**Background**

A regional hospital authority disinfects wards and corridors at night with hand sprayers. It is tendering for a self-driving disinfection vehicle that carries a six-axis collaborative arm with an electrostatic spray gun. The maker builds small robot arms. It will sell the same arm to other users, ready to carry an outside supply hose: 3,000 arms a year in all. About 50 a year go out with gun and vehicle.

**Goals**

- Carry 5 kg at the tool face, at 850 mm from the base axis.
- Turn every joint at 180°/s.
- Without a tool, turn the base and the three joints nearest the tool at least 300° either way.
- Hold the arm up when power fails.
- Stop on contact with staff, to ISO 10218-1.
- Spray for an hour on one fill, and work for three hours on one charge.

**Constraints**

- The bare arm weighs no more than 25 kg, so that one fitter can lift it.
- The vehicle passes 800 mm doorways and climbs 1:12 ramps, wet or dry.
- Arm joints withstand drifting disinfectant and splashes (IP54).
- The supply is 48 V DC.
- Tools fit ISO 9409-1-50-4-M6, with an eight-pin M8 socket.
- The foot fits customers' plates: four M8 bolts and two 8 mm dowels on a 132 mm circle.
- The arm's factory cost is to stay under EUR 7,000.
- No steel mould or die may be bought for pieces used only on gun or vehicle.
- Assemblers join the arm with hand tools, at ordinary benches.

# The design

**What the shoulder has to lift**

The worst case is the arm stretched out level. I set 425 mm between shoulder and elbow and 392.25 mm from there to the first wrist axis. The wrist adds up to 125 mm, so a load at the tool face can hang 0.94 m from the shoulder. That is 5 × 9.81 × 0.94 = 46 N m. My mass estimate for the arm beyond the shoulder is 3.7 kg at 0.43 m, 1.0 kg at 0.21 m, 2.3 kg at 0.70 m and 2.6 kg at 0.88 m, which adds 56 N m. The shoulder must hold about 102 N m.

The wrist has far less to do. The payload gives 5 × 9.81 × 0.125 = 6 N m, and the wrist's own weight brings it to about 8 N m.

One joint size throughout would be the cheapest to tool. But three large wrist joints would add about 7.5 kg at 0.85 m, or 63 N m. The shoulder would then need 165 N m, and the arm would weigh about 26 kg. Small joints throughout fail at the elbow, where the payload alone gives 25 N m. So I use two sizes, three joints of each, built to one plan.

A wrist whose three axes meet in one point would need a third kind of joint. I let the axes step sideways, and the three wrist joints stay identical.

**Inside a joint**

At 180°/s a joint turns at 30 rpm. A two-stage planetary gear could give 100:1, but its shafts fill the middle, where I want the wires. A strain wave gear leaves that free. I hold its flexspline still and drive the output from the toothed ring, so the ratio is 101 and the motor runs at 3,030 rpm, within its 3,100.

| | Large | Small |
|---|---|---|
| Continuous need | 102 N m | 8 N m |
| Continuous torque | 1.65 × 101 × 0.65 = 108 N m | 11 N m, the gear's limit |
| Drive peak | 150 N m | 28 N m |
| Gear peak | 157 N m | 28 N m |

The crossed rollers in the large gear are rated for 258 N m of tilt, against about 104 N m at the base with the arm stretched out, and about 235 N m if the shoulder's brake slips at its highest torque.

A brake on the output would have to hold the full torque. On the motor shaft it holds a hundredth of that, so a light spring-steel star and a sprung pin will do. The solenoid pushes the pin clear, and without power the spring lifts it between the spokes. The star is clamped by wave washers and can slip, which limits the shock. For a large joint that is 3 × 140 N × 2 faces × 17 mm × 101 × 0.12 = 173 N m, and up to 235 N m with higher friction.

Contact is sensed from motor current. Torque sensors would be finer, but six of them press on the EUR 7,000. A second processor on each board can cut the brake's and the motor's gate supply.

**Joining links with a flat spanner**

Once a joint is closed, nobody can reach screws from inside it. So at its output the screws stand ready in one part, and the other has keyholes. It is pushed over the heads, twisted by 11.5° (15° on small joints) and tightened through the side gap. On a large joint the heads end 6.6 mm above the coupling face and the housing begins at 7.2 mm. Ten M4 screws at 3 N m clamp with about 3.75 kN each: 10 × 3,750 × 0.12 × 0.05 = 225 N m, against the drive's 150. That load needs stainless screws of class 80, which the parts list must still name. If a brake slips at 235 N m, a radial M3 screw in a notch takes the remaining 10. A PTFE ring and a rubber band then close the gap. Lids sit on gaskets.

The upper tube is 86 mm across with a 4 mm wall. At 235 N m it sees 235,000 / 20,190 = 12 MPa, so strength doesn't settle the size. Its end flanges are welded on, then faced and drilled in line, which makes shoulder and elbow axes parallel. The 75 mm forearm tube is bonded to its end pieces, with one screw at each end to set the angle.

**Wires inside, hose outside**

Power and bus run from board to board through each hollow motor shaft, inside a tube that turns only with the joint's output. They are fine-stranded, and loose where they take a joint's turn, so the bare joints reach ±360°, the elbow ±160°. The 12 mm spray hose can't follow: the small joints' tubes have an 8 mm bore. It runs outside, through two guides on each arm tube. Clamped there, it would need a loose loop at every joint. So it slides, and a spring reel in the vehicle takes up the slack.

**A light vehicle under a strong arm**

The body is 700 mm wide for the doors. Four roller wheels carry the corners, with two driven wheels between them. At the foot of a 1:12 ramp a fixed driven wheel would hang 14 mm clear. Mine ride on swing arms with 20 mm of travel each way and 5 N/mm springs, which still press each tyre down with 345 − 14 × 5 = 275 N.

Even at 180 kg with a full tank, that ramp needs 180 × 9.81 / 12 = 147 N. Two 6 N m hub motors on 75 mm radius give 160 N. Wet tyres at a friction of 0.3 hold 165 N.

The arm can also twist the vehicle on its wheels. The hub motors resist 160 N × 0.18 m = 29 N m. So the safety board limits the base joint to 25 N m and 60°/s here.

The nozzle uses 120 ml/min, so 8.5 litres last 71 minutes. Arm, compressor, pump and electronics draw roughly 410 W. A 20 Ah battery would last 2.3 hours, so I take 40 Ah.

**Tools only where 3,000 arms pay for them**

Housings are needed 9,000 times a year in each size, so they are die-cast aluminium with 2.6 mm walls, 1° draft and 0.6 mm of stock where they are machined. Milling them from solid would put the cost aim at risk. The elbow's hollow turns a corner, and no steel core could be drawn from it, so it is cast round a sand core. Lids and hose guides are injection-moulded. Gears, motors, encoders and bearings are bought.

For 50 vehicles a year I use laser-cut sheet on a welded frame of 30 mm tube. The gun gets a vacuum-formed shroud, and a few small pieces are printed.

**Assembly and service**

Each joint is built and tested on the bench. The arm then grows from the foot upward on its plate, and each cable plug passes through the next port before the lids close. Plate and arm go onto the vehicle together, and the gun follows. Four screws open a large lid over its board, three a small one. Both side panels come off, and a hatch reaches the tank.

**Check against the brief**

- 5 kg at 850 mm: not shown yet, at 102 of 108 N m at the shoulder. The margin is thin and rests on estimated masses. The links have to be weighed, and if they are too heavy, the large motor and gear must grow.
- 180°/s: met by the bare arm, but the 600 W supply can't raise a full load with shoulder and elbow at that speed together. Missed at the base on the vehicle, where 60°/s is the limit. I ask the buyer: are both limits acceptable for spraying?
- 300° either way: met without a tool, at 360°. The wires take that twist over as little as 100 mm, so their life has to be tested. Gun and hose narrow the shoulder and the wrists.
- Holding without power: met at rest by calculation, 173 against 102 N m at a friction of 0.12. A large joint can first sink by up to 1.8° until the pin meets a spoke, and then slip a little. If shoulder and elbow both sink, the tool face drops by about 45 mm, and the gun's nose, up to 0.34 m farther out, by about 65 mm, which can trap a hand. If power fails while a large joint is still or creeping, its board is to short the motor windings to slow the fall: a capacitor would hold the three lower transistors of the motor's bridge on for a second. At speed they would stay off, as the short would add to the brake's torque on the gear. This circuit isn't in the model yet. It wouldn't shorten the drop, so the large star also needs more spokes. The drop that remains has to be tested.
- ISO 10218-1 and IP54: to be tested.
- An hour's spraying: met, 71 minutes. Three hours' work: to be tested with driving.
- 25 kg: met, 18.4 kg.
- 800 mm doorway: met, 714 mm over the body's charging socket and screws, with the arm turned lengthways.
- 1:12 ramp: to be tested. Drag of 1% of the weight brings the slope's 147 N to 165 N. That is just over the motors' continuous 160 N, but their 16 N m peak gives 427 N for a short climb. On the even slope, wet tyres hold 2 × 345 × 0.3 = 207 N. Rolling drag and wet grip aren't known, though, and at a friction below 0.21 the vehicle would slide downhill. If the test shows too little grip, the springs must be stronger; whether the roller wheels then keep enough load against tipping has to be worked out.
- 48 V, tool face (four M6 on 50 mm), eight-pin M8 socket and foot pattern (four M8 bolts and two 8 mm dowels on 132 mm): met.
- EUR 7,000: not costed, which must be done before release. Two joint sizes, castings, mouldings and current sensing serve it.
- No steel moulds or dies for gun and vehicle, and hand assembly: met, the links with spanners and hexagon keys.

Two weak spots remain. At the far corners of the wrists' range I estimate that the hose bends on about 19 mm radius, still to be tested, so it is a wearing part. Polyurethane hose of 12 mm is usually rated for 35 mm or more, so it may kink: the wrists' limits must be narrowed or a suppler hose found. And the brake's slip torque exceeds the gear's repeated peak, so a stop from full speed must stay an emergency. Whether the gear's momentary limit covers 235 N m has to be settled with its maker.

**Open points**

- Stop on contact, IP54, ramp, three hours' work, wire life, hose bend and drop on power failure: all these tests hold up its release. So do the link masses, the gear's limit, the cost, and three changes still to be made: the large star's spokes, the shorting circuit and the coupling screws' class.
- Joint speeds: so does the buyer's answer, as both limits miss the brief.

design.py (build123d, millimetres) builds the pieces and their assembly, and ends with product, the parts list, where each made piece names the folder of its shop programs. Its other words: bodies: what moves as one, the first standing still; joins: how the copies of a body hold; joints: a tree, each at 0 in the pose drawn; stops: copies that meet at the end of a range; couples: gears, screws, belts and cables; followers: pushed along until they touch; rolls: how it runs on the floor; springs: their two ends; cables: drawn only; order: each copy with the way it comes from, and how far; show: about six seconds of the product at work; along: threaded on before the wire is fixed; yearly: how many are made in a year; spec: the ratings, loads, sizes and flows of such a product; drives: what moves each axis; tools: tool points with their payload; harnesses: wires and cables with their ends, holds and runs, cut to length. Part 1 of 5:

FILE: design.py
"""Six-axis collaborative arm (5 kg, 850 mm) with a spray gun, on its disinfection vehicle."""

from functools import cache
from math import acos, asin, atan, cos, degrees, hypot, radians, sin, tan

from build123d import *


class Sizes:
    """A named set of sizes."""

    def __init__(self, **sizes):
        self.__dict__.update(sizes)


# ---------------------------------------------------------------- axes
BASE, SHOULDER, ELBOW, WRIST_1, WRIST_2, WRIST_3 = 0, 46, -104, -48, 0, -90
UPPER_ARM, FOREARM = 425, 392.25  # axis 2 to 3, axis 3 to 4
ELBOW_REACH = 56.15  # elbow's output face to the forearm's axis: axis 5 then lies 109.15 beside axis 1
TURN, ELBOW_TURN, SPEED = 360, 160, 180
RATIO = 101  # a 100:1 set whose flexspline stands still

# ---------------------------------------------------------------- the two joint sizes
# A joint's z runs from its output face to its lid, and its side port looks along +x.
LARGE = Sizes(
    name="Large", d=116, port_d=115, out=65.2, port=70.65, mouth=7.2, slide=1.6, blend=11, port_deep=46,
    rim=104, slope=19, crown=127.5, crown_tilt=3, crown_r=46, bead=3.5, lid_seat=121.1,
    m=4, pcd=100, clock=(30, 60, 90, 120, 150, 210, 240, 270, 300, 330), twist=11.5,  # the coupling
    washer=8, washer_t=0.8, coupling_length=10, pilot=88, hub=89, lock_length=16,
    gear=25, gear_d=110, gear_pcd=102, gear_screws=12, gear_length=35,  # strain wave unit
    spline_d=85, spline_pcd=77, spline_screws=16, spline_length=25, spline_head=3.5, brim_bore=90, roller=7,
    spline=10, race=20, brim=41, plate=44, seat=50,  # heights in the gear
    bearing="6805", shaft=25, bearing_d=37, bearing_w=7, bearing_split=29, preload=(36.6, 20.4, 0.5, 1.3), preload_gap=0.9, grip=0.03,
    shaft_bore=19.5, cam_seat=28, collar=32, hub_seat=23, disc_seat=22, lip_seat=28, lip_w=4, tube=18, tube_bore=15, tube_grip=0.06,
    stator=85, stack=15, coil=5.5, coil_gap=1, gap_d=63, stator_rim=2.2, rotor_bore=51, torque=1.65, amps=8.9,  # frameless motor
    star=79.5, star_t=1.5, star_bore=30, star_root=18.5, star_knee=38, star_tip=45, spokes=2, spoke=(8, 4, 1.8), spoke_fillet=10, spoke_spread=29,  # brake star
    wave=1.6, wave_d=38, waves=3, wave_t=0.5, wave_free=3.2, wave_force=140,  # its nested washers: the joint slips at 175 to 235 N m
    clip_t=1.5, clip_groove=28.6, clip_w=3.5, clip_lug=5, clip_edge=2.1,  # DIN 471
    brake_at=210, pin_r=48, pin=5, pin_deep=17.5, pin_collar=10, pin_neck=3.5, solenoid_r=45, stroke=3,
    board=89, board_d=107, board_hole=28, post_r=49.5, posts=(45, 135, 225, 315), post_w=8,
    disc=76, key_at=234, head_at=180, ring=40, reader_at=90, ribs=(60, 75, 90, 105, 120, 240, 255, 270, 285, 300),
    plug_r=45.5, shaft_plug=-25, port_plug=25, motor_plug=154, leads_at=112, reader_plug=(14, 35.5), horn_r=3, notch_r=50.5, trunk=4.2,
    rated=108, peak=150,  # 1.65 N m x 101 x 0.65, which is also the gear's limit for the average torque
)
SMALL = Sizes(
    name="Small", d=75, port_d=74.2, out=47.3, port=47.35, mouth=8.5, slide=2.6, blend=9, port_deep=29,
    rim=72.5, slope=21, crown=103, crown_tilt=0, crown_r=29, bead=4.5, lid_seat=96.1,
    m=3, pcd=62, clock=tuple(22.5 + 45 * k for k in range(8)), twist=15,  # the coupling
    washer=6, washer_t=0.5, coupling_length=8, pilot=54, hub=53, lock_length=12,
    gear=14, gear_d=70, gear_pcd=64, gear_screws=8, gear_length=25,  # strain wave unit
    spline_d=50, spline_pcd=44, spline_screws=8, spline_length=16, spline_head=1.5, brim_bore=56, roller=4,
    spline=7, race=13, brim=28, plate=30.5, seat=34.5,  # heights in the gear
    bearing="6802", shaft=15, bearing_d=24, bearing_w=5, bearing_split=18.1, preload=(23.7, 14.3, 0.4, 0.9), preload_gap=0.65, grip=0.022,
    shaft_bore=11, cam_seat=17, collar=20, hub_seat=14, disc_seat=13, lip_seat=18, lip_w=3, tube=10, tube_bore=8, tube_grip=0.03,
    stator=50, stack=8, coil=4, coil_gap=2, gap_d=35, stator_rim=1.6, rotor_bore=26, torque=0.25, amps=1.4,  # frameless motor
    star=54.5, star_t=1.5, star_bore=18, star_root=12, star_knee=23, star_tip=27, spokes=4, spoke=(5.5, 3.2, 1.8), spoke_fillet=4, spoke_spread=25,  # brake star
    wave=1.55, wave_d=25, waves=2, wave_t=0.25, wave_free=3, wave_force=55,  # its nested washers: the joint slips at 30 to 41 N m
    clip_t=1.2, clip_groove=17, clip_w=2.4, clip_lug=3.9, clip_edge=1.5,  # DIN 471
    brake_at=225, pin_r=29.5, pin=4, pin_deep=12, pin_collar=9, pin_neck=2.5, solenoid_r=26.5, stroke=2.5,
    board=63, board_d=68, board_hole=18, post_r=30.8, posts=(67.5, 180, 292.5), post_w=6,
    disc=38, key_at=160, head_at=122, ring=22, reader_at=180, ribs=(),
    plug_r=27, shaft_plug=262, port_plug=40, motor_plug=-45, leads_at=-11, reader_plug=(-24, -8), horn_r=1.7, notch_r=31.5, trunk=2.2,
    rated=11, peak=28,
)
DRAFT = 1
FIT, GRIP, BOND = 0.03, 0.03, 0.05  # off a sliding shaft, onto a pressed one, off a bonded one
SHAFT_K5, BORE_G6, PILOT_F7 = 0.01, 0.01, 0.06  # bearing seats; off the couplings' pilots
SKIRT, FLANGE_T, FLANGE_LIP, FLANGE_FACE = 6.5, 3, 1.2, -2  # output flange: pilot, rim, bright edge, outer face
LOCK_AT, LOCK_HEAD, LOCK_NOTCH, LOCK_DEEP = 4.5, 6.8, 3.2, 4  # alignment screw: behind the port face, its countersink, its notch
KEY_SLOT = {3: 3.4, 4: 4.4}
GEAR_STEP, SLOTS, POLES = 2.5, 18, 20
SLIDE_T, SLIDE_PLAY, SLIDE_GAP = 0.7, 0.2, 0.8  # the slide ring's sleeve: its wall, its play on the flange, its gap to the housing
BAND_T, BAND_SQUEEZE, BAND_SMALL = 1.5, 0.5, 1  # the flat ring
WALL, WEB, RIB, STOCK = 2.6, 4, 2.4, 0.6  # of the die castings
WINDOW = 16  # from the port to the room under the lid; the trunk's plug, 6.9 thick, passes it over the board's edge
LID_WALL, LID_GAP, BEAD_OUT, NOTCH, LID_RIB, LID_RIB_OUT = 2, 1, 1.3, 6.6, 3, 0.5
LID_PAD, LID_PAD_OUT, LID_PAD_AT = 9, 0.7, 172  # beside the long rib of a small lid
GASKET_T, GASKET_FITTED, GASKET_SHIFT = 3, 2, 0.4  # it is stuck into a rebate of the lid
LID_CURVE = ((0, 0), (0.2, 0.05), (0.4, 0.1), (0.6, 0.17), (0.78, 0.29), (0.9, 0.47), (0.97, 0.72), (1, 1))  # up, in
BOARD_T, STANDOFF, LID_STANDOFF, COVER_T, BAND_HALF = 1.6, 15, 10, 1.5, 39.5  # the large board and cover plate are bands
HEAD_UP, DISC_UP, RING_UP, HEAD_HOLES, READER_HOLES = 3, 6.4, 8.4, 15, 12  # encoders, above the board
READER, READER_SHIM = (9, 17), 1  # shims of 0.2 to 1.8, in steps of 0.2, set the reader's air gap to 0.6 +-0.1
HEAD_PINS, PIN_PITCH, HEAD_PIN, HEAD_SOCKET, PAD_HOLE = 10.5, 2.54, 0.6, 4.5, 1  # the read head plugs into a socket strip
GROMMET_WALL, GROMMET_LIP = 1.2, 0.8  # a grommet in the board's notch grips the trunk, outside the brake star's sweep
HORN_H, HORN_W, PEG_D, PEG_OUT = 9, 3.6, 2.4, 4.6  # the wire bush's horn for a tie, and its peg in the cover plate
TUBE_FLOOR, TUBE_BOSS, SHIM_T, LEADS_NOTCH = 0.8, 5, 0.5, 3.2
HEAD_H, HEAD_BACK, BOARD_HOLE, PUSH_HOLE, POST_THREAD = 9, 5, 3.2, 4, 7
SPRING_D, SPRING_WIRE, SPRING_FITTED, SPRING_FREE = 3.6, 0.3, 4, 9  # under the brake pin
SOLENOID = (11, 12, 20)
KNEE_R, DISC_SCREW = 20, (2, 3)

# ---------------------------------------------------------------- links
FOOT_D, FOOT_H, FOOT_BRIM, FOOT_BOSS, FOOT_FLOOR = 149, 24, 7, 16, 3
FOOT_PCD, FOOT_HOLE, FOOT_DOWEL, SCALLOP, SCALLOP_FROM = 132, 8.5, 8, 18, 15
SCALLOP_R = LARGE.port_d / 2 + SCALLOP / 2 + 0.3
DIAGONALS = (45, 135, 225, 315)
GLAND, GLAND_SPOT, ARM_CABLE = Pos(-56, 0, 12 - FOOT_H) * Rot(0, -90, 0), 20, 7.5
UPPER_D, UPPER_WALL, UPPER_FLANGE, UPPER_NECK = 86, 4, 5, 12
FORE_D, FORE_WALL, FORE_FROM, SPIGOT = 75, 3, 70, 18
FORE_SCREW, FORE_SCREW_AT, FORE_SINK = 16.5, 135, 7.2  # from the port face of wrist 1
ELBOW_SKIN = ((0, 0, 0, 57.5), (0, 10, 4, 57.3), (3, 25, 17, 55), (12, 40, 35, 50), (27, 51, 55, 44),
              (46, 55.7, 75, 39.5), (60, ELBOW_REACH, 86, 38), (FORE_FROM, ELBOW_REACH, 90, 37.8))  # x, z, tilt, radius
ELBOW_ROOM = (42.5, 43, 45, 43, 38, 33.5, 31, 30.5)  # radii inside, at the same sections
ELBOW_PLUG, PLUG_D, PLUG_L = Pos(-48.9, 0, 42.6) * Rot(0, -60, 0), 6, 7
ELBOW_PORT, ELBOW_END = Rot(0, 180, 0), Pos(FORE_FROM, 0, ELBOW_REACH) * Rot(0, 90, 0)
# ISO 9409-1-50-4-M6
TOOL_L, REGISTER, REGISTER_H, RECESS, RECESS_H, TOOL_PCD, TOOL_DOWEL = 35, 63, 6.5, 31.5, 6.2, 50, 6
TOOL_ROOM, TOOL_LEDGE, TOOL_SCREWS, TOOL_THREAD = 48, -22, 19.5, 8
SOCKET, SOCKET_LAND = Pos(-34.8, 0, -13) * Rot(0, -90, 0), 12
TOOL_SEAM, SEAM_W, SEAM_DEEP = -9, 0.5, 0.2

# ---------------------------------------------------------------- standard parts
PITCH = {2: 0.4, 2.5: 0.45, 3: 0.5, 4: 0.7, 5: 0.8, 6: 1, 8: 1.25, 12: 1.5}
CLEAR = {2: 2.4, 2.5: 2.9, 3: 3.4, 4: 4.5, 5: 5.5, 6: 6.6, 8: 9}
HEAD_ROOM = {3: 6, 4: 7.5, 6: 11}
HEADS = {  # diameter, height, key
    "ISO4762": {2.5: (4.5, 2.5, 2), 3: (5.5, 3, 2.5), 4: (7, 4, 3), 5: (8.5, 5, 4), 6: (10, 6, 5), 8: (13, 8, 6), 2: (3.8, 2, 1.5)},
    "ISO7380": {3: (5.7, 1.65, 2), 4: (7.6, 2.2, 2.5), 5: (9.5, 2.75, 3)},
    "ISO10642": {3: (6.72, 1.86, 2), 6: (13.44, 3.72, 4)},
    "ISO4017": {3: (5.5, 2, 0), 4: (7, 2.8, 0)},
}
UP = (Align.CENTER, Align.CENTER, Align.MIN)
DOWN = (Align.CENTER, Align.CENTER, Align.MAX)
CUT = Mode.SUBTRACT
FLIP = Rot(180, 0, 0)

# ---------------------------------------------------------------- spray gun and hose
# The gun's x runs toward the nozzle and its y up, from the middle of the tool face.
GUN_DIP = 16  # the nozzle, which is square to axis 6, under the shroud's x
SHROUD = ((-10, -27, 28), (-32, -85, 100), (-42, -196, 30), (312, -124, 35), (342, -60, 35), (205, -4, 100))  # x, y, radius
SHROUD_HALF, SHROUD_TAPER, SHROUD_WALL, SHROUD_SEAM, NOTCH_RUN = 41, 2.2, 2.3, 0.6, 40
SHROUD_CURVE = ((0, 0), (0.25, 0.7), (0.5, 2), (0.72, 4.8), (0.88, 9.5), (0.97, 16), (1, 22))  # part of the half width, inset
SHROUD_POSTS, POST_D, POST_WELL, POST_FLOOR = {62: (-56, -143), 212: (-46, -112)}, 12, 8, 6  # x: the two y
SHROUD_SCREWS = [(x, y) for x, pair in SHROUD_POSTS.items() for y in pair]
DRAIN, EARTH_SCREWS, RING_LUG_T = Pos(12, -170) * Rot(0, 0, -90), ((135, -50, 200), (226, -78, 180), (238, -55, 0)), 0.8  # x, y, the wire's way
SPINE_T, CHEEK_HOLE, SPINE_HOLE, TRAY_HOLE = 5, (48, -72), (92, -86, 12), (-12, 0, 8)  # with the cable's ways
GUN_CABLE, CLIP, CLIP_REACH, CLIP_T, CLIP_W = 4, Pos(72, -80, SPINE_T / 2), 8, 1, 9  # the P-clip's screw, and from there to the cable
SPINE = ((-2, -36, 5), (-20, -70, 4), (-20, -81.5, 1.5), (2, -81.5, 4), (14, -92, 4), (48, -92, 6), (48, -144, 6), (14, -144, 4), (2, -148.5, 4),
         (-20, -148.5, 1.5), (-20, -174, 8), (258, -118, 8), (266, -54, 8), (205, -28, 20))  # forked round the inlet cup
ADAPTER_T, ADAPTER_GRIP, ADAPTER_DOWEL = 12, 5.5, 6.3
LUG_T, LUG_HALF, LUG_BACK, LUG_FRONT, LUG_END = 10, 25, 6, 54, 70  # forward and down from the tool face's middle
LUG_NOTCH = (20, -46, 34)  # in the shroud: forward, up, width
LUG_HOLES, LUG_THREADS, LUG_TAP = ((14, 46), (46, 48), (14, 63), (46, 63)), (-20, 0, 20), 10
NOZZLE, NOZZLE_D, NOZZLE_L = Pos(268, -84) * Rot(0, 0, -GUN_DIP), 28, 58
# The inlet cup is the recess in the gun's back; its z looks out from its floor.
CUP, CUP_SIZE, CUP_DEEP, CUP_SLANT, CUP_WALL, CUP_FLOOR = Pos(-12, -115) * Rot(0, -90, 0), (42, 66), 21, 6, 2, 3
CUP_SCREWS, CUP_EAR, CUP_EAR_T = ((-14.5, -76), (-14.5, -154)), 11, 5
INLET, INLET_STEPS, INLET_TAIL = CUP * Pos(0, 12), ((32, 38), (26, 52), (18, 78)), 18  # diameter, end
BRANCH, BRANCH_D, BRANCH_L = Pos(0, 0, 72) * Rot(110, 0, 0), 7, 12  # where the liquid leaves the inlet
UNION, UNION_M, UNION_L, UNION_TAIL, NEEDLE_M, NEEDLE_STUD = CUP * Pos(0, -19), 10, 18, 14, 5, 5
NEEDLE, NEEDLE_D, NEEDLE_L, KNOB_D, KNOB_OUT = UNION * Pos(0, 0, UNION_L), 11, 28, 10, 22
VALVE, CHARGER, UNIT_HOLES = Pos(120, -118), Pos(175, -72), 52
NOZZLE_PORTS = (14, 22, 19)  # the block for its two tubes and two leads
TAB_HOLES = ((-22, -8), (-22, 8))  # of the nozzle
MAST_LEAN = 20
MAST, MAST_SECTION, MAST_L, MAST_MITRE, MAST_HOLES, MAST_ACCESS = Pos(92, -62) * Rot(0, 0, -MAST_LEAN), (40, 20, 2), 138, 31, (-42, 23), 8.5
MAST_FOOT, MAST_WAY = -50, (8, -23)  # below its origin; the camera lead's hole
TRAY, TRAY_FROM, TRAY_TIP, TRAY_W, TRAY_T = MAST * Pos(0, MAST_L) * Rot(0, 0, MAST_MITRE), -26, 87, 40, 2
# The tray's floor rises to the tip under a level top, so each side is a wedge; a horn on it carries the guard. x, height, radius
TRAY_SIDE = ((TRAY_TIP, 6, 0), (70, 13, 2), (85, 29, 2), (80, 33, 2), (62, 15, 10), (TRAY_FROM, 32, 4))
GUARD_D, GUARD_R, GUARD_FOOT, GUARD_H, GUARD_L, VISOR_L, VISOR_DIP = 6, 12, (-18, 8), 50, 86, 36, 35
CAMERA, CAMERA_AT, LENS = (50, 28, 28), 42, (18, 6)
HOSE_D, LIQUID_TUBE = 12, 4
# Each pair of straps binds a guide to its tube. The hose slides in the guides.
UPPER_GUIDES, FORE_GUIDES = ((133, -72), (272, 44)), ((114, -124), (289, -140))  # from axis 2 or 3, and round the tube
GUIDE_SKEW = {UPPER_D: 35, FORE_D: -28}  # the tunnels follow the hose's way round the tube
GUIDE_L, GUIDE_BORE, GUIDE_WALL, GUIDE_STEM, SADDLE_W, SADDLE_T, SADDLE_RISE = 38, 18, 2.5, 12, 30, 2.4, 10
STRAP_W, STRAP_T, STRAP_PITCH, STRAP_PLAY, STRAP_TAIL = 12, 2.5, 26, 0.8, 50  # the tail is folded back over so many degrees
BUCKLE_L, BUCKLE_WIRE, BUCKLE_AT = 16, 1.5, {UPPER_D: 105, FORE_D: 70}  # degrees from the guide

# ---------------------------------------------------------------- vehicle
BODY_L, BODY_W, DECK, SILL, PANEL_T, PANEL_HOLE = 960, 700, 720, 190, 2, 4
BROW, BROW_H, BROW_R = 60, 125, 40
TUBE, TUBE_WALL, FLOOR, FLOOR_T, BEARER_W, DECK_RAIL, PANEL_M = 30, 3, 210, 3, 20, -430, 3  # welded frame
HOOP_H, HOOP_T, HOOP_HOLE_Z, HOOP_HOLES, HOOP_LEG_HOLE = 30, 3, 9, (-305, -275, 0, 275, 305), 11
LEDGES, PLATE_SINK = (210, 297), 13.6  # the bumpers' lower edges
RAIL_HOLES, POST_SIDE_HOLES, POST_END_HOLES, CROSS_HOLES = (-435, -392, -40, 0, 40, 392, 435), (-233, -195, -40, 0, 40, 195, 233), (-195, -90, 90, 195), (-303, 303)
PLATE_W, PLATE_T, BEARER_X, FRONT_RAIL = 220, 10, 90, 583
BEARER_HOLES = (-85, 85, *CROSS_HOLES)  # the inner four screws take the arm's moment beside its foot
BEARER_SIDE_HOLES, BEARER_TAP, SEAL_W = (-260, 0, 260), 7, 15  # for the control box's bulkhead; sponge strips close both bulkheads' sides
LEDGE_HOLES, CLEAT_Y, CLEAT_W, CLEAT_T = (-43, -15), 290, 20, 5
OMNI_D, OMNI_X, OMNI_Y, ROLLER_D, ROLLER_L, ROLLERS, ROLLER_ROW = 203, 385, 310, 36, 64, 5, 17
DRIVE_D, DRIVE_W, DRIVE_X, DRIVE_Y = 150, 50, 125, 180
AXLE_SEAT, AXLE_END, HANGER_T, HANGER_W = 42, 22, 6, 110
AXLE_FLATS, MOTOR_CAP, MOTOR_BOSS, FORK_NOTCH = 10, 50, (24, 10, 4), (22, 17)
# Each drive wheel rides on a swing arm, 20 mm up or down. Its spring of 5 N/mm loads the tyre with 345 N: 245 N in a hollow, 445 N on a sill.
PIVOT_X, SWING_Z, SWING, STOP_X, SWING_ENDS = -160, 115, 4, 175, 20
PIVOT_D, PIVOT_L, PIVOT_M, PIVOT_PLAY, SLEEVE_D = 12, 60, 10, 0.5, 22  # ISO 7379
BUSH_D, BUSH_L, BUSH_FLANGE, BUSH_RIM = 18, 12, 24, 3  # ISO 2795
COIL_D, COIL_WIRE, COIL_TURNS, COIL_FREE, SEAT_T, SEAT_SPIGOT, SEAT_PEG = 58, 4.5, 5.5, 132, 4, 8, 8
HATCH, HATCH_LAP, HATCH_SCREWS = (-110, 330, 90, 660), 15, (-40, 40)  # in the far side, for the tank's filler
HATCH_STUD, HATCH_LIFT, GRIP_AT, GRIP_HOLE = 4, 8, (10, 620), (90, 35)  # it hangs on two studs by keyholes
VENTS = [(x, y) for x in (10, 60) for y in range(-190, -39, 50)]  # air for the compressor, and the wet bay's drains
BOX_VENTS = [(x, -290) for x in range(160, 266, 35)]  # air for the control box
ENTRY_AT, ENTRY_W, ENTRY_PITCH = {"Cable entry": (-292, 492), "Box cable entry": (-292, 528)}, 30, 24  # in the bulkheads on each side of the wet bay
ENTRY_CABLES = {"to compressor": 5.5, "to pump": 5.5, "data": 5, "rear scanner": 4, "to box": 8, "signals": 5, "radio": 2.8, "arm": ARM_CABLE}  # from below
ENTRY_WAYS = {"Cable entry": list(ENTRY_CABLES)[:-1], "Box cable entry": list(ENTRY_CABLES)[2:]}
CHARGE_AT, EARTH_AT, EARTH_FOOT = (300, 560), (-197, -290), 5  # on the far side, on the floor
FUSE_AT, DIODE_AT, CHARGE_UNIT = (180, 490), (180, 580), (28, 24)  # on the dry face of the battery's bulkhead; width and height
DRAG_AT, DRAG_W, DRAG_T, DRAG_TRAIL = (-300, 195), 25, 2, (20, 55, 120)  # the earth strap: its bend, its heel on the ground, its tip
SCANNER, SCANNER_HOLES, SCANNER_EAR, SCANNER_LEAD = (44, 44, 50), 54, 3.5, 16  # they hang under the floor and scan 170 above the ground
SCANNER_AT = {"front": (-434, 0, -90), "rear": (434, 0, -90), "near": (0, -260, 180), "far": (0, 260, 180)}  # x, y, the lead's way
SCANNER_WAYS = {"front": (-434, -90), "rear": (434, -90), "near": (-198, -205), "far": (-198, 205)}  # up through the floor
SWITCH_BODY, SWITCH_SCREWS, SWITCH_STUDS, CONTROL_DEEP = 44, 56, 22, 34
SWITCH_AT, RESET_AT, STOP_AT, AERIAL_AT, CONTROL_HOLE = (-470, 225), (-480, -50), (-472, -132), (335, 295), 16.2
HOSE_AT, BLANK_AT, CABLE_AT, DECK_HOLE, DECK_WAY = (12, -230), (14, -100), (0, 268), 24, 44
COWL_AT, COWL_L, COWL_W, COWL_H, COWL_WALL = (0, 263), 46, 40, 38, 2  # over the arm cable
COWL_FRONT, COWL_EAVES, COWL_RIDGE, COWL_PEAK = 21, 9, 10, 2
COWL_HOLE, COWL_SLOT, COWL_SCREWS, COWL_EAR, CABLE_HOLE = 12, 8, 50, 10, 32  # the M23 plug passes the plate
SPOUT_FOOT, SPOUT_BRIM, SPOUT_CONE, SPOUT_D, SPOUT_BORE, SPOUT_R, SPOUT_BEND, SPOUT_LEAN = 46, 3, 19, 22, 16, 50, 48, -30  # the deck elbow, through which the hose slides
SPOUT_WAY, SPOUT_HOLE, SPOUT_THROAT, SPOUT_FLARE, SPOUT_SCREWS, SPOUT_INSERT = 82, 30, 26, 45, 18.5, (4, 6)
# bought units on the floor: x, y, length, width, height
UNITS = {"Control box": (290, 55, 268, 475, 423), "Battery": (-320, 80, 200, 440, 180), "Tank": (-20, 190, 200, 200, 230),
         "Spray pump": (-95, -45, 80, 60, 60), "Vehicle controller": (-320, -238, 200, 124, 60), "Compressor": (-85, -195, 100, 150, 140),
         "Hose retractor": (45, 38, 70, 30, 70)}
# bought units on the battery's bulkhead, all but the tee on its dry face: y, z, width, height, depth
WALL_UNITS = {"Fuse block": (-170, 620, 120, 70, 36), "Converter": (-35, 615, 74, 60, 30), "Safety relay": (70, 625, 45, 80, 60),
              "Pump relay": (-180, 435, 60, 60, 24), "Wheel drive": (-60, 430, 100, 70, 28), "Hose tee": (-225, 665, 26, 44, 32)}
WHEEL_DRIVE_PITCH, UNIT_EAR, TRUNK_Z = 130, 14, 525  # the panel's wires run between the two rows


def on_edge(unit, side, x, size):
    """An outlet on a wall unit's upper (side 1) or lower edge."""
    _, _, _, high, deep = WALL_UNITS[unit]
    return unit, Pos(x, side * high / 2, deep / 2) * Rot(-90 * side, 0, 90), size


def on_front(unit, x, y, size):
    return unit, Pos(x, y, WALL_UNITS[unit][4]), size


OUTLETS = {  # the units' sockets, studs and nipples: unit, place on it, diameter or two sides
    **{name: ("Control box", Pos(x, -UNITS["Control box"][3] / 2, z) * Rot(90, 0, 0), d) for name, x, z, d in (
        ("arm", -30, 378, 23), ("box supply", -90, 306, 12), ("box signals", -60, 330, 12), ("box data", -90, 258, 12))},
    "power": ("Battery", Pos(-30, -60, 180), 40), "charge": ("Battery", Pos(20, 150, 180), 22),
    "tank": ("Tank", Pos(-70, -60, 230), 12), "cord": ("Hose retractor", Pos(0, -15, 50) * Rot(90, 0, 0), 10),
    "suction": ("Spray pump", Pos(5, 15, 60), 12), "delivery": ("Spray pump", Pos(-25, 15, 60), 10), "pump lead": ("Spray pump", Pos(0, -15, 60), 10),
    "air": ("Compressor", Pos(-35, 55, 140), 14), "compressor lead": ("Compressor", Pos(15, -55, 140), 10),
    **{name: ("Vehicle controller", Pos(x, y, 60), size) for name, x, y, size in (
        ("computer supply", 75, 35, (16, 13)), ("computer signals", 75, -5, (12, 26)), ("data", 10, -8, 12), ("radio", -40, 0, 6),
        ("front scanner", -80, 38, 12), ("rear scanner", -20, -40, 12), ("near scanner", 42, -42, 12), ("far scanner", 20, 42, 12))},
    **{f"{name} fuse": on_edge("Fuse block", -1, x, (11, 19)) for name, x in (("pumps", 48), ("converter", 23), ("wheel 1", -2), ("wheel 2", -27))},
    "supply": on_front("Fuse block", -35, 10, (11, 19)), "to box": on_front("Fuse block", 25, 10, (11, 19)), "0 V": on_front("Fuse block", 48, -22, 12),
    "converter": on_edge("Converter", -1, 0, (16, 33)),
    "safety": on_edge("Safety relay", -1, 0, (12, 26)), "signals": on_front("Safety relay", 0, 20, (12, 18)), "buttons": on_front("Safety relay", 0, -18, (12, 26)),
    "pumps": on_edge("Pump relay", 1, 0, (16, 28)), "to pump": on_front("Pump relay", 10, 14, (16, 13)), "to compressor": on_front("Pump relay", 10, -14, (16, 13)),
    "drive power": on_edge("Wheel drive", 1, -35, (16, 13)), "drive control": on_edge("Wheel drive", 1, 5, (12, 41)), "wheel": on_edge("Wheel drive", -1, 0, (12, 29)),
    "hose": on_edge("Hose tee", -1, 0, 18),
    **{name: ("Hose tee", Pos(13, y, 18) * Rot(0, 90, 0), d) for name, y, d in (("tee air", -12, 14), ("tee liquid", 12, 10))}}
OUTLET_H = 8
FILLER, COCK_L = Pos(0, 40, 230) * Rot(-45, 0, 0), 30  # the tank's neck ends at the hatch, its drain cock under the floor
UNIT_FOOT, UNIT_FOOT_T, WHEEL_CABLE, WHEEL_CABLE_AT = 16, 3, 7.5, (-198, 35)
FRAME_X, FRAME_Y, FRAME_TOP = BODY_L / 2 - PANEL_T, BODY_W / 2 - PANEL_T, DECK - PANEL_T
POST_X, POST_Y, POST_Z = FRAME_X - TUBE / 2, FRAME_Y - TUBE / 2, (FLOOR + FRAME_TOP) / 2
LOW_RAIL, TOP_RAIL, CROSS_L = FLOOR + TUBE / 2, FRAME_TOP - TUBE / 2, 2 * POST_Y - TUBE
BROW_HOOP = DECK - BROW_H + 9
BOX_BAY = BEARER_X + BEARER_W / 2 + PANEL_T  # its bulkhead hangs on the rear bearer, and laps the kerb on the wet side
WHEEL_RAIL_Y = OMNI_Y - AXLE_SEAT - HANGER_T - TUBE / 2
SWING_Y, SWING_DROP, STOP_ARM = DRIVE_Y - AXLE_SEAT - HANGER_T - TUBE / 2, FLOOR - FLOOR_T - SWING_Z, STOP_X - PIVOT_X
LUG_GAP, COIL_FITTED = PIVOT_L - HANGER_T, SWING_DROP - TUBE / 2 - 2 * SEAT_T
SLEEVE_L = LUG_GAP - PIVOT_PLAY - 2 * BUSH_RIM


# ---------------------------------------------------------------- heights that follow from the sizes
for _j in (LARGE, SMALL):
    _j.stack_from = _j.seat + _j.coil_gap + _j.coil
    _j.stack_to = _j.stack_from + _j.stack
    _j.sleeve = _j.stack_to + 2  # top of the stator's sleeve
    _j.clip = _j.star + _j.star_t + _j.wave + (_j.waves - 1) * _j.wave_t + SHIM_T
    _j.parts = _j.board + BOARD_T
    _j.cover = _j.parts + STANDOFF
    _j.lid_boss = _j.cover + COVER_T + LID_STANDOFF
    _j.cap = _j.star + _j.star_t + 2  # top of the released brake pin
    _j.gear_clock = tuple((k + 0.5) * 360 / _j.gear_screws for k in range(_j.gear_screws))
    _j.spline_clock = tuple((k + 0.5) * 360 / _j.spline_screws for k in range(_j.spline_screws))


# ---------------------------------------------------------------- sketches and places
def spun(angle):
    return Rot(0, 0, angle)


def polar(r, angle):
    return r * cos(radians(angle)), r * sin(radians(angle))


def around(r, angles, z=0):
    return [spun(a) * Pos(r, 0, z) for a in angles]


def slanted(z, tilt, x=0):
    """The plane through (x, 0, z) that rises toward +x."""
    c, s = polar(1, tilt)
    return Plane((x, 0, z), x_dir=(c, 0, s), z_dir=(-s, 0, c))


def port_plane(j):
    """The face of the side port; its x points to the lid."""
    return Plane((j.port, 0, j.out), x_dir=(0, 0, 1), z_dir=(1, 0, 0))


def corners(profile):
    """(radius, z) of a closed turned profile, given as (diameter, z) or (diameter, z, chamfer)."""
    out = []
    for before, here, after in zip(profile[-1:] + profile[:-1], profile, profile[1:] + profile[:1]):
        r, z = here[0] / 2, here[1]
        if len(here) == 2:
            out.append((r, z))
            continue
        for other in (before, after):
            dr, dz = other[0] / 2 - r, other[1] - z
            out.append((r + here[2] * dr / hypot(dr, dz), z + here[2] * dz / hypot(dr, dz)))
    return out


def half_section(profile):
    with BuildSketch(Plane.XZ) as section:
        Polygon(*corners(profile), align=None)
    return section.sketch


def ring_profile(outer, bore, z0, z1, edge=None):
    broken = (edge,) if edge else ()
    return [(bore, z0, *broken), (outer, z0, *broken), (outer, z1, *broken), (bore, z1, *broken)]


def rounded(outline):
    """A sketch through corners (x, y, radius)."""
    with BuildSketch() as sketch:
        Polygon(*[p[:2] for p in outline], align=None)
        for x, y, r in outline:
            if r:
                fillet(sketch.vertices().sort_by_distance((x, y, 0))[0], r)
    return sketch.sketch


def turned(profile):
    with BuildPart() as piece:
        revolve(half_section(profile), Axis.Z)
    return piece.part


def tap_drill(m):
    return round(m - PITCH[m], 2 if m < 3 else 1)


def tapped(m, deep):
    """A blind tapped hole below z = 0: the thread, and two pitches of core hole under it."""
    end = -deep - 2 * PITCH[m]
    return turned([(0, end - 0.3 * tap_drill(m)), (tap_drill(m), end), (tap_drill(m), -deep), (m, -deep), (m, 0), (0, 0)])


def reamed(d, deep):
    """A blind reamed hole below z = 0; the drill goes a little deeper."""
    drill, end = d - 0.2, -deep - 0.6
    return turned([(0, end - 0.3 * drill), (drill, end), (drill, -deep), (d, -deep), (d, 0), (0, 0)])


def lock_hole(deep):
    """A countersunk M3 thread below z = 0."""
    return turned([(0, -deep), (3, -deep), (3, (3 - LOCK_HEAD) / 2), (8, (8 - LOCK_HEAD) / 2), (8, 6), (0, 6)])


def lock_place(j):
    """The alignment screw's head, in the frame of a port face."""
    return Pos(j.port_d / 2 - 0.2, 0, -LOCK_AT) * Rot(0, 90, 0)


def port_thread(j):
    return j.coupling_length - FLANGE_T + 1.5


def port_cuts(j):
    """What is machined into every port, below z = 0: pilot bore, coupling threads, alignment screw."""
    with BuildPart() as cuts:
        revolve(half_section([(0, -SKIRT - 0.5), (j.pilot, -SKIRT - 0.5), (j.pilot, -0.5), (j.pilot + 1, 0), (0, 0)]), Axis.Z)
        with Locations(around(j.pcd / 2, j.clock)):
            add(tapped(j.m, port_thread(j)))
        with Locations(lock_place(j)):
            add(lock_hole(j.lock_length))
    return cuts.part


# ---------------------------------------------------------------- joint housing
@cache
def housing_skin(j):
    """Barrel and port, blended; longer than the housing at all three ends."""
    with BuildPart() as skin:
        with Locations((0, 0, -30)):
            Cylinder(j.d / 2, j.crown + 60, align=UP, rotation=(0, 0, 180))
        with BuildSketch(port_plane(j).offset(-j.port)):
            Circle(j.port_d / 2)
        extrude(amount=j.port + 10)
        fillet(skin.edges().filter_by(GeomType.BSPLINE), j.blend)
    return skin.part


def lean(height):
    """What the draft adds to a diameter over this height."""
    return 2 * height * tan(radians(DRAFT))


def gear_room(j):
    return j.gear_d + 0.6


def stator_lip(j):
    return j.stator - 2 * j.stator_rim + 1.4


def web(r, width, z0, z1, j):
    """A drafted boss at radius r that runs out into the wall."""
    with BuildPart() as boss:
        with BuildSketch(Plane.XY.offset(z1)):
            SlotCenterPoint(((r + j.d) / 2, 0), (r, 0), width)
        extrude(amount=z0 - z1, taper=-DRAFT)
    return boss.part


@cache
def beyond_ends(j):
    """What is taken off the skin below the mouth, above the sloping rim and beyond the port face."""
    side = 2 * j.port - 2
    with BuildPart() as below:
        with BuildSketch(Plane.XY.offset(j.mouth - STOCK)):
            Rectangle(side, side)
        extrude(amount=-45, taper=-DRAFT)
    with BuildPart() as above:
        with BuildSketch():
            Rectangle(side - 3, side)
        extrude(amount=j.crown + 40, taper=-DRAFT)
        split(bisect_by=slanted(j.rim, j.slope))
    with BuildPart() as beside:
        with BuildSketch(port_plane(j).offset(STOCK)):
            Rectangle(side, side)
        extrude(amount=30, taper=-DRAFT)
    return below.part, above.part, beside.part


@cache
def gear_core(j):
    """The room for gear and stator as cast, and all below the mouth."""
    mouth, seat = j.mouth - STOCK, j.seat - STOCK
    room, bore, lip = gear_room(j) - STOCK, j.stator - 2 * STOCK, stator_lip(j) - 2 * STOCK
    with BuildPart() as core:
        revolve(half_section([(0, mouth), (room, mouth), (room - lean(seat - mouth), seat), (bore, seat), (bore - lean(j.stack_to - seat), j.stack_to - STOCK),
                              (lip, j.stack_to - STOCK), (lip - 0.3, j.sleeve), (0, j.sleeve)]), Axis.Z)
        add(beyond_ends(j)[0])
    return core.part


@cache
def lid_core(j):
    """The ribbed room under the lid as cast, and all above the sloping rim."""
    floor, top = j.seat + WEB, j.rim + j.d / 2 * tan(radians(j.slope))
    room, sleeve = j.d - 2 * WALL + 1, j.stator + 2 * WALL
    with BuildPart() as core:
        revolve(half_section([(0, j.sleeve), (sleeve, j.sleeve), (sleeve + lean(j.sleeve - floor), floor, 0.8),
                              (room - lean(top - floor), floor, 0.8), (room, top), (0, top)]), Axis.Z)
        with Locations([spun(a) for a in j.gear_clock if a not in j.posts]):  # for the gear's screws
            add(web(j.stator / 2, 2 * j.m + 0.5, floor - 1, j.seat + 4 * j.m, j), mode=CUT)
        with Locations(spun(j.brake_at)):  # for the brake pin
            add(web(j.stator / 2 + 2, j.pin + 3.5, floor - 1, j.sleeve - 0.5, j), mode=CUT)
        for angle in j.ribs:
            with Locations(spun(angle)):
                add(web(j.d / 2 - 9, 1.6, floor - 1, j.rim + polar(j.d / 2, angle)[0] * tan(radians(j.slope)) - 8, j), mode=CUT)
        with Locations([spun(a) for a in j.posts]):  # the board's posts are tied to sleeve and wall
            add(web(j.stator / 2, j.post_w - 0.6, floor - 1, j.sleeve - 0.5, j), mode=CUT)
            add(web(j.post_r + 0.5, j.post_w - 1.6, floor - 1, j.board - 1, j), mode=CUT)
        add(beyond_ends(j)[1])
        with Locations(around(j.post_r, j.posts, floor - 1)):
            Cone((j.post_w + lean(j.board - floor)) / 2, j.post_w / 2, j.board + STOCK - floor + 1, align=UP, mode=CUT)
    return core.part


@cache
def port_core(j):
    """The spoked hollow of the port as cast, its wire window, and all beyond the port face."""
    face, deep = port_plane(j).offset(STOCK), j.port_deep
    with BuildPart() as core:
        with BuildSketch(face):
            Circle(j.port_d / 2 - WALL)
        extrude(amount=-deep, taper=DRAFT)
        for angle in (0, *j.clock):  # bosses for the alignment screw and the coupling screws
            width = 2 * j.m + 0.5
            with Locations(Location(face) * spun(angle)):
                add(web((j.pilot + width) / 2 - 2 * STOCK, width, -deep - 1, 0, j), mode=CUT)
        for angle in j.clock:
            with Locations(Location(face) * spun(angle)):
                add(web(WINDOW + 6, RIB, -deep - 1, -SKIRT - 3, j), mode=CUT)
        Cylinder(j.d / 2 - 0.2, j.crown, align=UP, rotation=(0, 0, 180), mode=CUT)
        with BuildSketch(Plane.YZ.offset(j.d / 2 + 1)):
            with Locations((0, j.seat + WEB + 1)):
                RectangleRounded(WINDOW, j.out + j.pilot / 2 - 3 - j.seat - WEB, 4, align=(Align.CENTER, Align.MIN))
        extrude(amount=-WALL - 3.5, taper=2)
        add(beyond_ends(j)[2])
    return core.part


def make_housing(j):
    with BuildPart() as housing:
        add(housing_skin(j))
        for core in (gear_core(j), lid_core(j), port_core(j)):
            add(core, mode=CUT)
        # gear room, stator seat and their shoulders, cut in one set-up
        revolve(half_section([(0, 0), (j.d + 17, 0), (j.d + 17, j.mouth), (gear_room(j), j.mouth), (gear_room(j), j.seat),
                              (j.stator, j.seat, 0.5), (j.stator, j.stack_to), (stator_lip(j), j.stack_to),
                              (stator_lip(j), j.sleeve + 0.5), (0, j.sleeve + 0.5)]), Axis.Z, mode=CUT)
        with Locations([p * FLIP for p in around(j.gear_pcd / 2, j.gear_clock, j.seat)]):
            add(tapped(j.m, gear_thread(j)), mode=CUT)
        split(bisect_by=port_plane(j), keep=Keep.BOTTOM)
        with Locations(Location(port_plane(j))):
            add(port_cuts(j), mode=CUT)
        with Locations(around(j.post_r, j.posts, j.board)):  # the posts are faced
            Cylinder((j.post_w + 1) / 2, 2 * STOCK, align=UP, mode=CUT)
            add(tapped(3, POST_THREAD), mode=CUT)
        with Locations(around(j.pin_r, [j.brake_at], j.sleeve - 0.5)):
            Cylinder(j.pin / 2, j.pin_deep, align=DOWN, mode=CUT)
    return housing.part


def gear_thread(j):
    return 2 * j.m + 1


# ---------------------------------------------------------------- lid, gasket, seal rings
def lid_rim(j):
    return j.rim + LID_GAP / cos(radians(j.slope))


def lid_dome(j, wall):
    """The lid's wedge, from its sloping rim to its flat crown; with a wall, the room inside it."""
    foot, top = lid_rim(j) - wall / 2, j.crown - wall
    with BuildPart() as dome:
        for up, inward in LID_CURVE:
            tilt = degrees(atan(tan(radians(j.slope)) * (1 - up) + tan(radians(j.crown_tilt)) * up))
            r = j.d / 2 + 0.2 - wall - (j.d / 2 - j.crown_r - wall / 2) * inward
            with BuildSketch(slanted(foot + (top - foot) * up, tilt)):
                Ellipse(r / cos(radians(tilt)), r)
        loft()
    return dome.part


def lid_rib(j, angle, width, heights):
    """A flat rib up the lid's flank from the bead; heights: how proud it stands at each of the dome's sections."""
    with BuildPart() as rib:
        for (up, inward), proud in zip(((0.03, 0), *LID_CURVE[1:]), heights):
            r = j.d / 2 + 0.2 - (j.d / 2 - j.crown_r) * inward
            z = lid_rim(j) + (j.crown - lid_rim(j)) * up + polar(r, angle)[0] * tan(radians(j.slope)) * (1 - up)
            with BuildSketch(Plane(spun(angle) * Pos(r + proud, 0, z))):
                Rectangle(4, width - up, align=(Align.MAX, Align.CENTER))
        loft(ruled=True)
    return rib.part


@cache
def lid_outside(j):
    with BuildPart() as outside:
        for up, proud in ((0, BEAD_OUT), (j.bead - 1, BEAD_OUT - 0.2), (j.bead, -1)):  # the bead round the rim
            with BuildSketch(slanted(lid_rim(j) + up, j.slope)):
                Ellipse((j.d / 2 + proud) / cos(radians(j.slope)), j.d / 2 + proud)
        loft(ruled=True)
        add(lid_dome(j, 0))
        if j is SMALL:  # a rib runs up to each notch and fades into the dome; the pad ends in a step
            for angle in j.posts:
                add(lid_rib(j, angle, LID_RIB, (LID_RIB_OUT,) * 4 + (-0.3,)))
            add(lid_rib(j, LID_PAD_AT, LID_PAD, (LID_PAD_OUT,) * 4))
        for angle in j.posts:  # notches for the screw heads
            with BuildSketch(Plane.XY.offset(j.lid_seat).rotated((0, 0, angle))):
                SlotCenterPoint((j.post_r + 1.5, 0), (j.post_r, 0), NOTCH)
            extrude(amount=12, taper=-2, mode=CUT)
    return outside.part


def on_rim(j, r):
    """An upright disc on the sloping rim, as high as the fitted gasket."""
    with BuildPart() as disc:
        for z in (j.rim, j.rim + GASKET_FITTED / cos(radians(j.slope))):
            with BuildSketch(slanted(z, j.slope)):
                Ellipse(r / cos(radians(j.slope)), r)
        loft(ruled=True)
    return disc.part


def gasket_rebate(j):
    outer, inner = gasket_radii(j)
    with BuildPart() as rebate:
        add(on_rim(j, outer + 0.2))
        add(on_rim(j, inner - 0.4), mode=CUT)
    return rebate.part


@cache
def lid_room(j):
    with BuildPart() as room:
        add(on_rim(j, j.d / 2 - 1))
        add(lid_dome(j, LID_WALL))
        for angle in j.posts:  # the wall follows each notch
            with BuildSketch(Plane.XY.offset(j.lid_seat - LID_WALL).rotated((0, 0, angle))):
                SlotCenterPoint((j.post_r + 5, 0), (j.post_r, 0), NOTCH + 3)
            extrude(amount=14, taper=-2, mode=CUT)
        add(gasket_rebate(j))
        with Locations(around(j.post_r, j.posts, j.lid_boss)):
            Cone(3, 3.15, j.lid_seat - j.lid_boss, align=UP, mode=CUT)
            Cone(CLEAR[3] / 2 + 0.1, CLEAR[3] / 2, j.lid_seat - j.lid_boss, align=UP)
    return room.part


def make_lid(j):
    with BuildPart() as lid:
        add(lid_outside(j))
        add(lid_room(j), mode=CUT)
    return lid.part


def gasket_radii(j):
    return j.d / 2, j.d / 2 - 2.8


def make_gasket(j):
    with BuildPart() as gasket:
        with BuildSketch():
            for r, mode in zip(gasket_radii(j), (Mode.ADD, CUT)):
                Ellipse(r / cos(radians(j.slope)), r, mode=mode)
        extrude(amount=GASKET_T)
    return gasket.part


def ring_seat(j):
    return j.d - 2 * (BAND_T + SLIDE_T) - SLIDE_PLAY


def slide_ring_profile(j):
    bore, sleeve, foot, top = ring_seat(j) + SLIDE_PLAY, j.d - 2 * BAND_T, FLANGE_LIP + j.slide, j.mouth - SLIDE_GAP
    return [(bore, FLANGE_LIP), (j.d, FLANGE_LIP), (j.d, foot), (sleeve, foot), (sleeve, top, 0.3), (bore, top)]


def make_slide_ring(j):
    """It stands still with the housing: its foot slides on the flange's edge, and its sleeve centres the flat ring."""
    return turned(slide_ring_profile(j))  # a slanting knife cut lets it open over the flange


def make_flat_ring(j):
    """Drawn free. It sits still on the housing's mouth, and presses the slide ring on the flange."""
    outer, foot, tip = j.d - BAND_SMALL, FLANGE_LIP + j.slide, j.mouth + BAND_SQUEEZE
    return turned([(outer - 2 * BAND_T, foot), (outer, foot), (outer, tip, BAND_SQUEEZE), (outer - 2 * BAND_T, tip)])


# ---------------------------------------------------------------- output flange, end plate, shafts
def coupling_profile(j):
    """Pilot skirt and rim of a coupling flange, from the skirt's bore round to the back of the rim."""
    return [(j.pilot - 3, -SKIRT), (j.pilot - PILOT_F7, -SKIRT, 0.5), (j.pilot - PILOT_F7, 0), (j.d - 0.4, 0, 0.2),
            (j.d - 0.4, FLANGE_LIP), (ring_seat(j), FLANGE_LIP), (ring_seat(j), FLANGE_T)]


def keyhole_d(j):
    return j.washer + 0.8


def keyholes(j):
    """Heads and washers pass the wide ends; a twist brings the shanks to the narrow ones."""
    with BuildSketch() as holes:
        for angle in j.clock:
            with BuildLine(mode=Mode.PRIVATE):
                way = CenterArc((0, 0), j.pcd / 2, angle, -j.twist)
            SlotArc(way, KEY_SLOT[j.m])
        with Locations(around(j.pcd / 2, [a - j.twist for a in j.clock])):
            Circle(keyhole_d(j) / 2)
    return holes.sketch


def lock_notch(j):
    """Through the pilot skirt, for the alignment screw's tip."""
    with BuildSketch(Plane.XY.offset(-SKIRT)) as notch:
        with Locations((j.pilot / 2 - 1, 0)):
            Rectangle(4, LOCK_NOTCH)
    return notch.sketch


def front_bearing(j):
    return j.spline - j.bearing_w


def rear_bearing(j):
    return j.seat - 1 - j.bearing_w


def shaft_seal(j):
    return rear_bearing(j) - 0.5 - j.lip_w


def output_flange_profile(j):
    floor, seat = front_bearing(j) - j.preload_gap, j.bearing_d + BORE_G6
    return coupling_profile(j)[1:] + [
        (j.hub, FLANGE_T), (j.hub, j.spline + 2, 0.3), (j.spline_d + FIT, j.spline + 2, 0.3), (j.spline_d + FIT, j.spline),
        (seat, j.spline, 0.4), (seat, floor), (ring_bore(j), floor, 0.3),
        (ring_bore(j), TUBE_FLOOR - SKIRT), (j.tube_bore, TUBE_FLOOR - SKIRT), (j.tube_bore, -SKIRT, 0.4)]


def make_output_flange(j):
    with BuildPart() as flange:
        revolve(half_section(output_flange_profile(j)), Axis.Z)
        revolve(half_section(ring_profile(j.pilot - 3, j.tube + TUBE_BOSS, -SKIRT, FLANGE_FACE)), Axis.Z, mode=CUT)  # leaves the wire tube's boss
        extrude(keyholes(j), FLANGE_T, mode=CUT)
        extrude(lock_notch(j), LOCK_DEEP, mode=CUT)
        with Locations(around(j.spline_pcd / 2, j.spline_clock, j.spline_head)):
            Cylinder(CLEAR[j.m] / 2, j.spline - j.spline_head, align=UP, mode=CUT)
            Cylinder(HEAD_ROOM[j.m] / 2, j.spline_head - FLANGE_FACE, align=DOWN, mode=CUT)
    return flange.part


def end_plate_profile(j):
    foot, bore, boss, spigot = shaft_seal(j) - 0.5, j.bearing_d + FIT, j.bearing_d + 6, j.stator - FIT
    return [(bore, foot, 0.4), (boss, foot, 0.3), (boss, j.plate - 1.2), (j.brim_bore - FIT, j.plate - 1.2, 0.3),
            (j.brim_bore - FIT, j.plate), (j.gear_d, j.plate, 0.3), (j.gear_d, j.seat, 0.3), (spigot, j.seat), (spigot, j.seat + 1.5, 0.3),
            (spigot - 3, j.seat + 1.5), (spigot - 3, j.seat), (j.bearing_d - 3, j.seat), (j.bearing_d - 3, j.seat - 1), (bore, j.seat - 1)]

def make_end_plate(j):
    with BuildPart() as plate:
        revolve(half_section(end_plate_profile(j)), Axis.Z)
        with Locations(around(j.gear_pcd / 2, j.gear_clock, j.seat)):
            Hole(CLEAR[j.m] / 2)
    return plate.part


def motor_shaft_profile(j):
    foot, rear, top = front_bearing(j), rear_bearing(j), j.parts + RING_UP - 1
    cam, seat, hub, disc = j.cam_seat + j.grip, j.shaft + SHAFT_K5, j.hub_seat + j.grip, j.disc_seat - FIT
    return [(j.shaft_bore, foot), (seat, foot, 0.4), (seat, j.spline), (cam, j.spline, 0.3), (cam, j.race + 1), (j.collar, j.race + 1, 0.3),
            (j.collar, j.race + 4, 0.3), (j.lip_seat, j.race + 4), (j.lip_seat, rear, 0.5), (seat, rear), (seat, j.stack_to - 2, 0.2),
            (hub, j.stack_to - 2), (hub, j.parts + HEAD_UP, 0.2), (disc, j.parts + HEAD_UP), (disc, top, 0.3), (j.shaft_bore, top)]


def make_motor_shaft(j):
    return turned(motor_shaft_profile(j))


def rotor_hub_profile(j):
    foot, shoulder, seat, neck = j.stack_from - 2, j.stack_to + 2, j.rotor_bore - BOND, j.star_bore - BOND
    groove_to = j.clip + j.clip_t
    top, groove_from = groove_to + j.clip_edge, j.clip - 0.1
    return [(j.rotor_bore - 6, foot), (seat, foot, 0.5), (seat, shoulder), (j.rotor_bore + 3, shoulder), (j.rotor_bore + 3, shoulder + 1.5, 0.3),
            (j.star_bore + 7, shoulder + 1.5), (j.star_bore + 7, j.star), (neck, j.star), (neck, groove_from), (j.clip_groove, groove_from),
            (j.clip_groove, groove_to), (neck, groove_to), (neck, top, 0.4), (j.hub_seat, top), (j.hub_seat, j.stack_to - 2, 0.2),
            (j.rotor_bore - 6, j.stack_to - 2)]


def make_rotor_hub(j):
    return turned(rotor_hub_profile(j))


def wire_tube_profile(j):
    foot, step, top, seat = TUBE_FLOOR - SKIRT, j.parts + RING_UP, j.cover + 0.5, ring_bore(j) + j.tube_grip
    return [(j.tube_bore, foot), (seat, foot, 0.3), (seat, j.spline), (j.tube, j.spline), (j.tube, step),
            (ring_bore(j) - BOND, step), (ring_bore(j) - BOND, top, 0.3), (j.tube_bore, top)]


def ring_bore(j):
    return j.tube - 0.4


def make_wire_tube(j):
    return turned(wire_tube_profile(j))


def bush_hole(j):
    return j.tube + 2


def bush_peg(j):
    return bush_hole(j) / 2 + PEG_OUT


def horn_at(j):
    """Opposite the plug that the wires go to."""
    return j.shaft_plug + 180


def make_wire_bush(j):
    """Centres the cover plate on the wire tube's end, and is captive between them. The wires are tied to its horn, and its peg takes their twist."""
    neck, collar, bore = bush_hole(j) - 0.1, bush_hole(j) + 2, ring_bore(j) + 0.25
    with BuildPart() as bush:
        revolve(half_section([(bore, -1.5), (collar, -1.5), (collar, 0), (neck, 0), (neck - 0.1, COVER_T + 1.5), (j.tube_bore + 0.1, COVER_T + 1.5),
                              (j.tube_bore, 1), (bore, 1)]), Axis.Z)
        fillet(bush.edges().filter_by(GeomType.CIRCLE).group_by(Axis.Z)[-1].sort_by(SortBy.RADIUS)[0], 1.4)
        with BuildSketch():
            SlotCenterPoint((bush_peg(j) / 2, 0), (bush_peg(j), 0), 2 * PEG_D)
            Circle(neck / 2, mode=CUT)
        extrude(amount=-1.5)
        with Locations((bush_peg(j), 0, 0)):
            Cylinder(PEG_D / 2, COVER_T, align=UP)
        for z, slim in ((1, 0), (HORN_H, lean(HORN_H))):
            with BuildSketch(Plane(spun(horn_at(j)) * Pos(j.horn_r + slim / 2, 0, z))):
                RectangleRounded(neck / 2 - 0.9 - j.horn_r - slim, HORN_W - slim, 0.8, align=(Align.MIN, Align.CENTER))
        loft(ruled=True)
    return bush.part


def make_tool_grommet():
    """Grips the wires in the mouth of the last wire tube."""
    seat = SMALL.tube_bore + 0.3
    return turned([(SMALL.trunk, -1), (seat + 2.7, -1), (seat + 2.7, 0), (seat, 0), (seat, 4, 0.6), (SMALL.trunk, 4)])


# ---------------------------------------------------------------- brake
def star_outline(j):
    """Corners (x, y, radius): a narrow ring with spokes of equal strength, which spring when one meets the pin.
    At full speed the large star has 0.21 J, which gives 740 N and 1270 MPa; the small one 0.06 J, 530 N and 1180 MPa."""
    root, knee, tip = (width / 2 for width in j.spoke)
    (c, s), between = polar(1, j.spoke_spread), 180 / j.spokes
    flank = [((j.star_root - root * s) / c, root, j.spoke_fillet), (j.star_knee, knee, KNEE_R), (j.star_tip, tip, tip - 0.1)]
    spoke = [(x, -y, r) for x, y, r in flank] + flank[::-1] + [(*polar(j.star_root / cos(radians(between - j.spoke_spread)), between), j.star_root)]
    return [(*flat(spun(2 * k * between) * Pos(x, y)), radius) for k in range(j.spokes) for x, y, radius in spoke]


def make_brake_star(j):
    with BuildPart() as star:
        extrude(rounded(star_outline(j)), j.star_t)
        Hole(star_hole(j) / 2)
    return star.part


def star_hole(j):
    return j.star_bore + 0.1


def spring_floor(j):
    return j.sleeve - 0.5 - j.pin_deep


def brake_pin_profile(j):
    """Drawn released. Its spring lifts the collar between the star's teeth; the solenoid presses on the cap."""
    foot, collar, shank = spring_floor(j) + SPRING_FITTED, j.star - 0.8, j.pin - FIT
    spigot = SPRING_D - 2 * SPRING_WIRE - 0.4
    return [(0, foot - 1.5), (spigot, foot - 1.5, 0.3), (spigot, foot), (shank, foot, 0.2), (shank, j.sleeve + 0.5, 0.4), (j.pin_collar, j.sleeve + 0.5),
            (j.pin_collar, collar), (j.pin_neck, collar), (j.pin_neck, j.cap - 1.2), (j.pin_collar, j.cap - 1.2), (j.pin_collar, j.cap), (0, j.cap)]


def make_brake_pin(j):
    return turned(brake_pin_profile(j))


def make_brake_spring():
    return turned(ring_profile(SPRING_D, SPRING_D - 2 * SPRING_WIRE, 0, SPRING_FITTED))


def make_wave_washer(j):
    """Drawn as fitted, the stack a little into the star and the shim."""
    r, low, thick = j.wave_d / 2 + 0.1, -0.2, j.wave_t
    high = j.wave - low - thick
    with BuildPart() as washer:
        with BuildSketch(Plane.XZ):
            with BuildLine():
                for up in (0, thick):
                    Spline([(k * r / 2, (high if k % 2 else low) + up) for k in range(-2, 3)], tangents=((1, 0), (1, 0)))
                for x in (-r, r):
                    Line((x, low), (x, low + thick))
            make_face()
        extrude(amount=r, both=True)
        revolve(half_section(ring_profile(j.wave_d, j.star_bore + 0.2, -1, 3)), Axis.Z, mode=Mode.INTERSECT)
    return washer.part


def make_brake_shim(j):
    return turned(ring_profile(j.wave_d, j.star_bore + 0.1, 0, SHIM_T))


def make_circlip(j):
    inner = j.clip_groove / 2
    with BuildPart() as clip:
        with BuildSketch():
            with Locations((0, 0.2 * j.clip_w)):
                Circle(inner + 0.8 * j.clip_w)
            Rectangle(12, inner + j.clip_lug, align=(Align.CENTER, Align.MAX))
            Circle(inner + j.clip_lug, mode=Mode.INTERSECT)
            Circle(inner, mode=CUT)
            Rectangle(4, 2 * inner, align=(Align.CENTER, Align.MAX), mode=CUT)
            with Locations((-4, -inner - 1.4), (4, -inner - 1.4)):
                Circle(1, mode=CUT)
        extrude(amount=j.clip_t)
    return clip.part


def make_solenoid():
    deep, wide, high = SOLENOID
    with BuildPart() as solenoid:
        Box(deep, wide, high, align=UP)
        with Locations((0, 0, 1)):
            Box(deep, wide - 2, high - 2, align=UP, mode=CUT)
            Cylinder(4.6, high - 2, align=UP)
        Hole(0.85)
        with Locations((0, 0, 6)):
            Cylinder(2.05, high, align=UP, mode=CUT)
    return solenoid.part


def make_plunger(j):
    """Drawn pulled in; its collar stops on the frame. Its tail is the button that frees the joint by hand."""
    tip, tail, collar = j.cap - j.parts, SOLENOID[2] + 2, -j.stroke
    return turned([(0, tip), (1.5, tip), (1.5, collar - 0.6), (3.4, collar - 0.6), (3.4, collar), (1.5, collar), (1.5, 6), (4, 6), (4, tail, 0.5), (0, tail)])


# ---------------------------------------------------------------- gear, bearings and motor (bought)
def pitch_circle(j):
    return 2.54 * j.gear


def raceway(j):
    """Diameter and height of the crossed rollers' circle."""
    return j.spline_d + 2, (j.race + j.brim) / 2 + 2


def make_gear_outer_ring(j):
    d, z = raceway(j)
    foot, v = j.race + GEAR_STEP, 0.7 * j.roller
    with BuildPart() as ring:
        revolve(half_section([(d + 5, foot), (j.gear_d, foot, 0.3), (j.gear_d, j.brim), (d + 0.1, j.brim), (d + 0.1, z + v), (d + 2 * v, z),
                              (d + 0.1, z - v), (d + 0.1, foot + 2.5), (d + 5, foot + 2.5)]), Axis.Z)
        with Locations(around(j.gear_pcd / 2, j.gear_clock, j.brim)):
            Hole(CLEAR[j.m] / 2)
    return ring.part


def make_gear_inner_ring(j):
    """With the envelope of its crossed rollers."""
    d, z = raceway(j)
    v, bore = 0.7 * j.roller - 0.1, pitch_circle(j) + 2.5
    with BuildPart() as ring:
        revolve(half_section([(bore, j.race), (d, j.race), (d, z - v), (d + 2 * v, z), (d, z + v), (d, j.brim - 0.5), (bore, j.brim - 0.5)]), Axis.Z)
        with Locations(around(j.spline_pcd / 2, j.spline_clock, j.race)):
            Cylinder(j.m / 2, 2.5 * j.m, align=UP, mode=CUT)
    return ring.part


def make_gear_seal(j):
    """Drawn free, a little into both rings."""
    d, foot = raceway(j)[0], j.race + GEAR_STEP
    seat, lip = d + 5.2, d - 0.5
    return turned([(d + 1, foot), (seat, foot), (seat, foot + 2.5), (d + 3.5, foot + 2.5), (d + 3.5, foot + 1), (d + 2.4, foot + 1), (d + 1.6, foot + 2.3),
                   (lip, foot + 2.3), (lip, foot + 1.5)])


def make_shaft_seal(j):
    """Keeps the gear's grease from motor, brake and encoder. Drawn free, a little into end plate and shaft."""
    seat, lip, w = j.bearing_d + 0.2, j.lip_seat - 0.5, j.lip_w
    return turned([(lip, 0.3), (lip + 2, 0.3), (lip + 3, w - 1), (seat - 2, w - 1), (seat - 2, 0), (seat, 0), (seat, w, 0.3), (lip + 1.5, w), (lip, 1.1)])


def make_circular_spline(j):
    with BuildPart() as spline:
        revolve(half_section(ring_profile(j.spline_d, pitch_circle(j) + 0.6, j.spline, j.race, 0.3)), Axis.Z)
        with Locations(around(j.spline_pcd / 2, j.spline_clock, j.race)):
            Hole(CLEAR[j.m] / 2)
    return spline.part
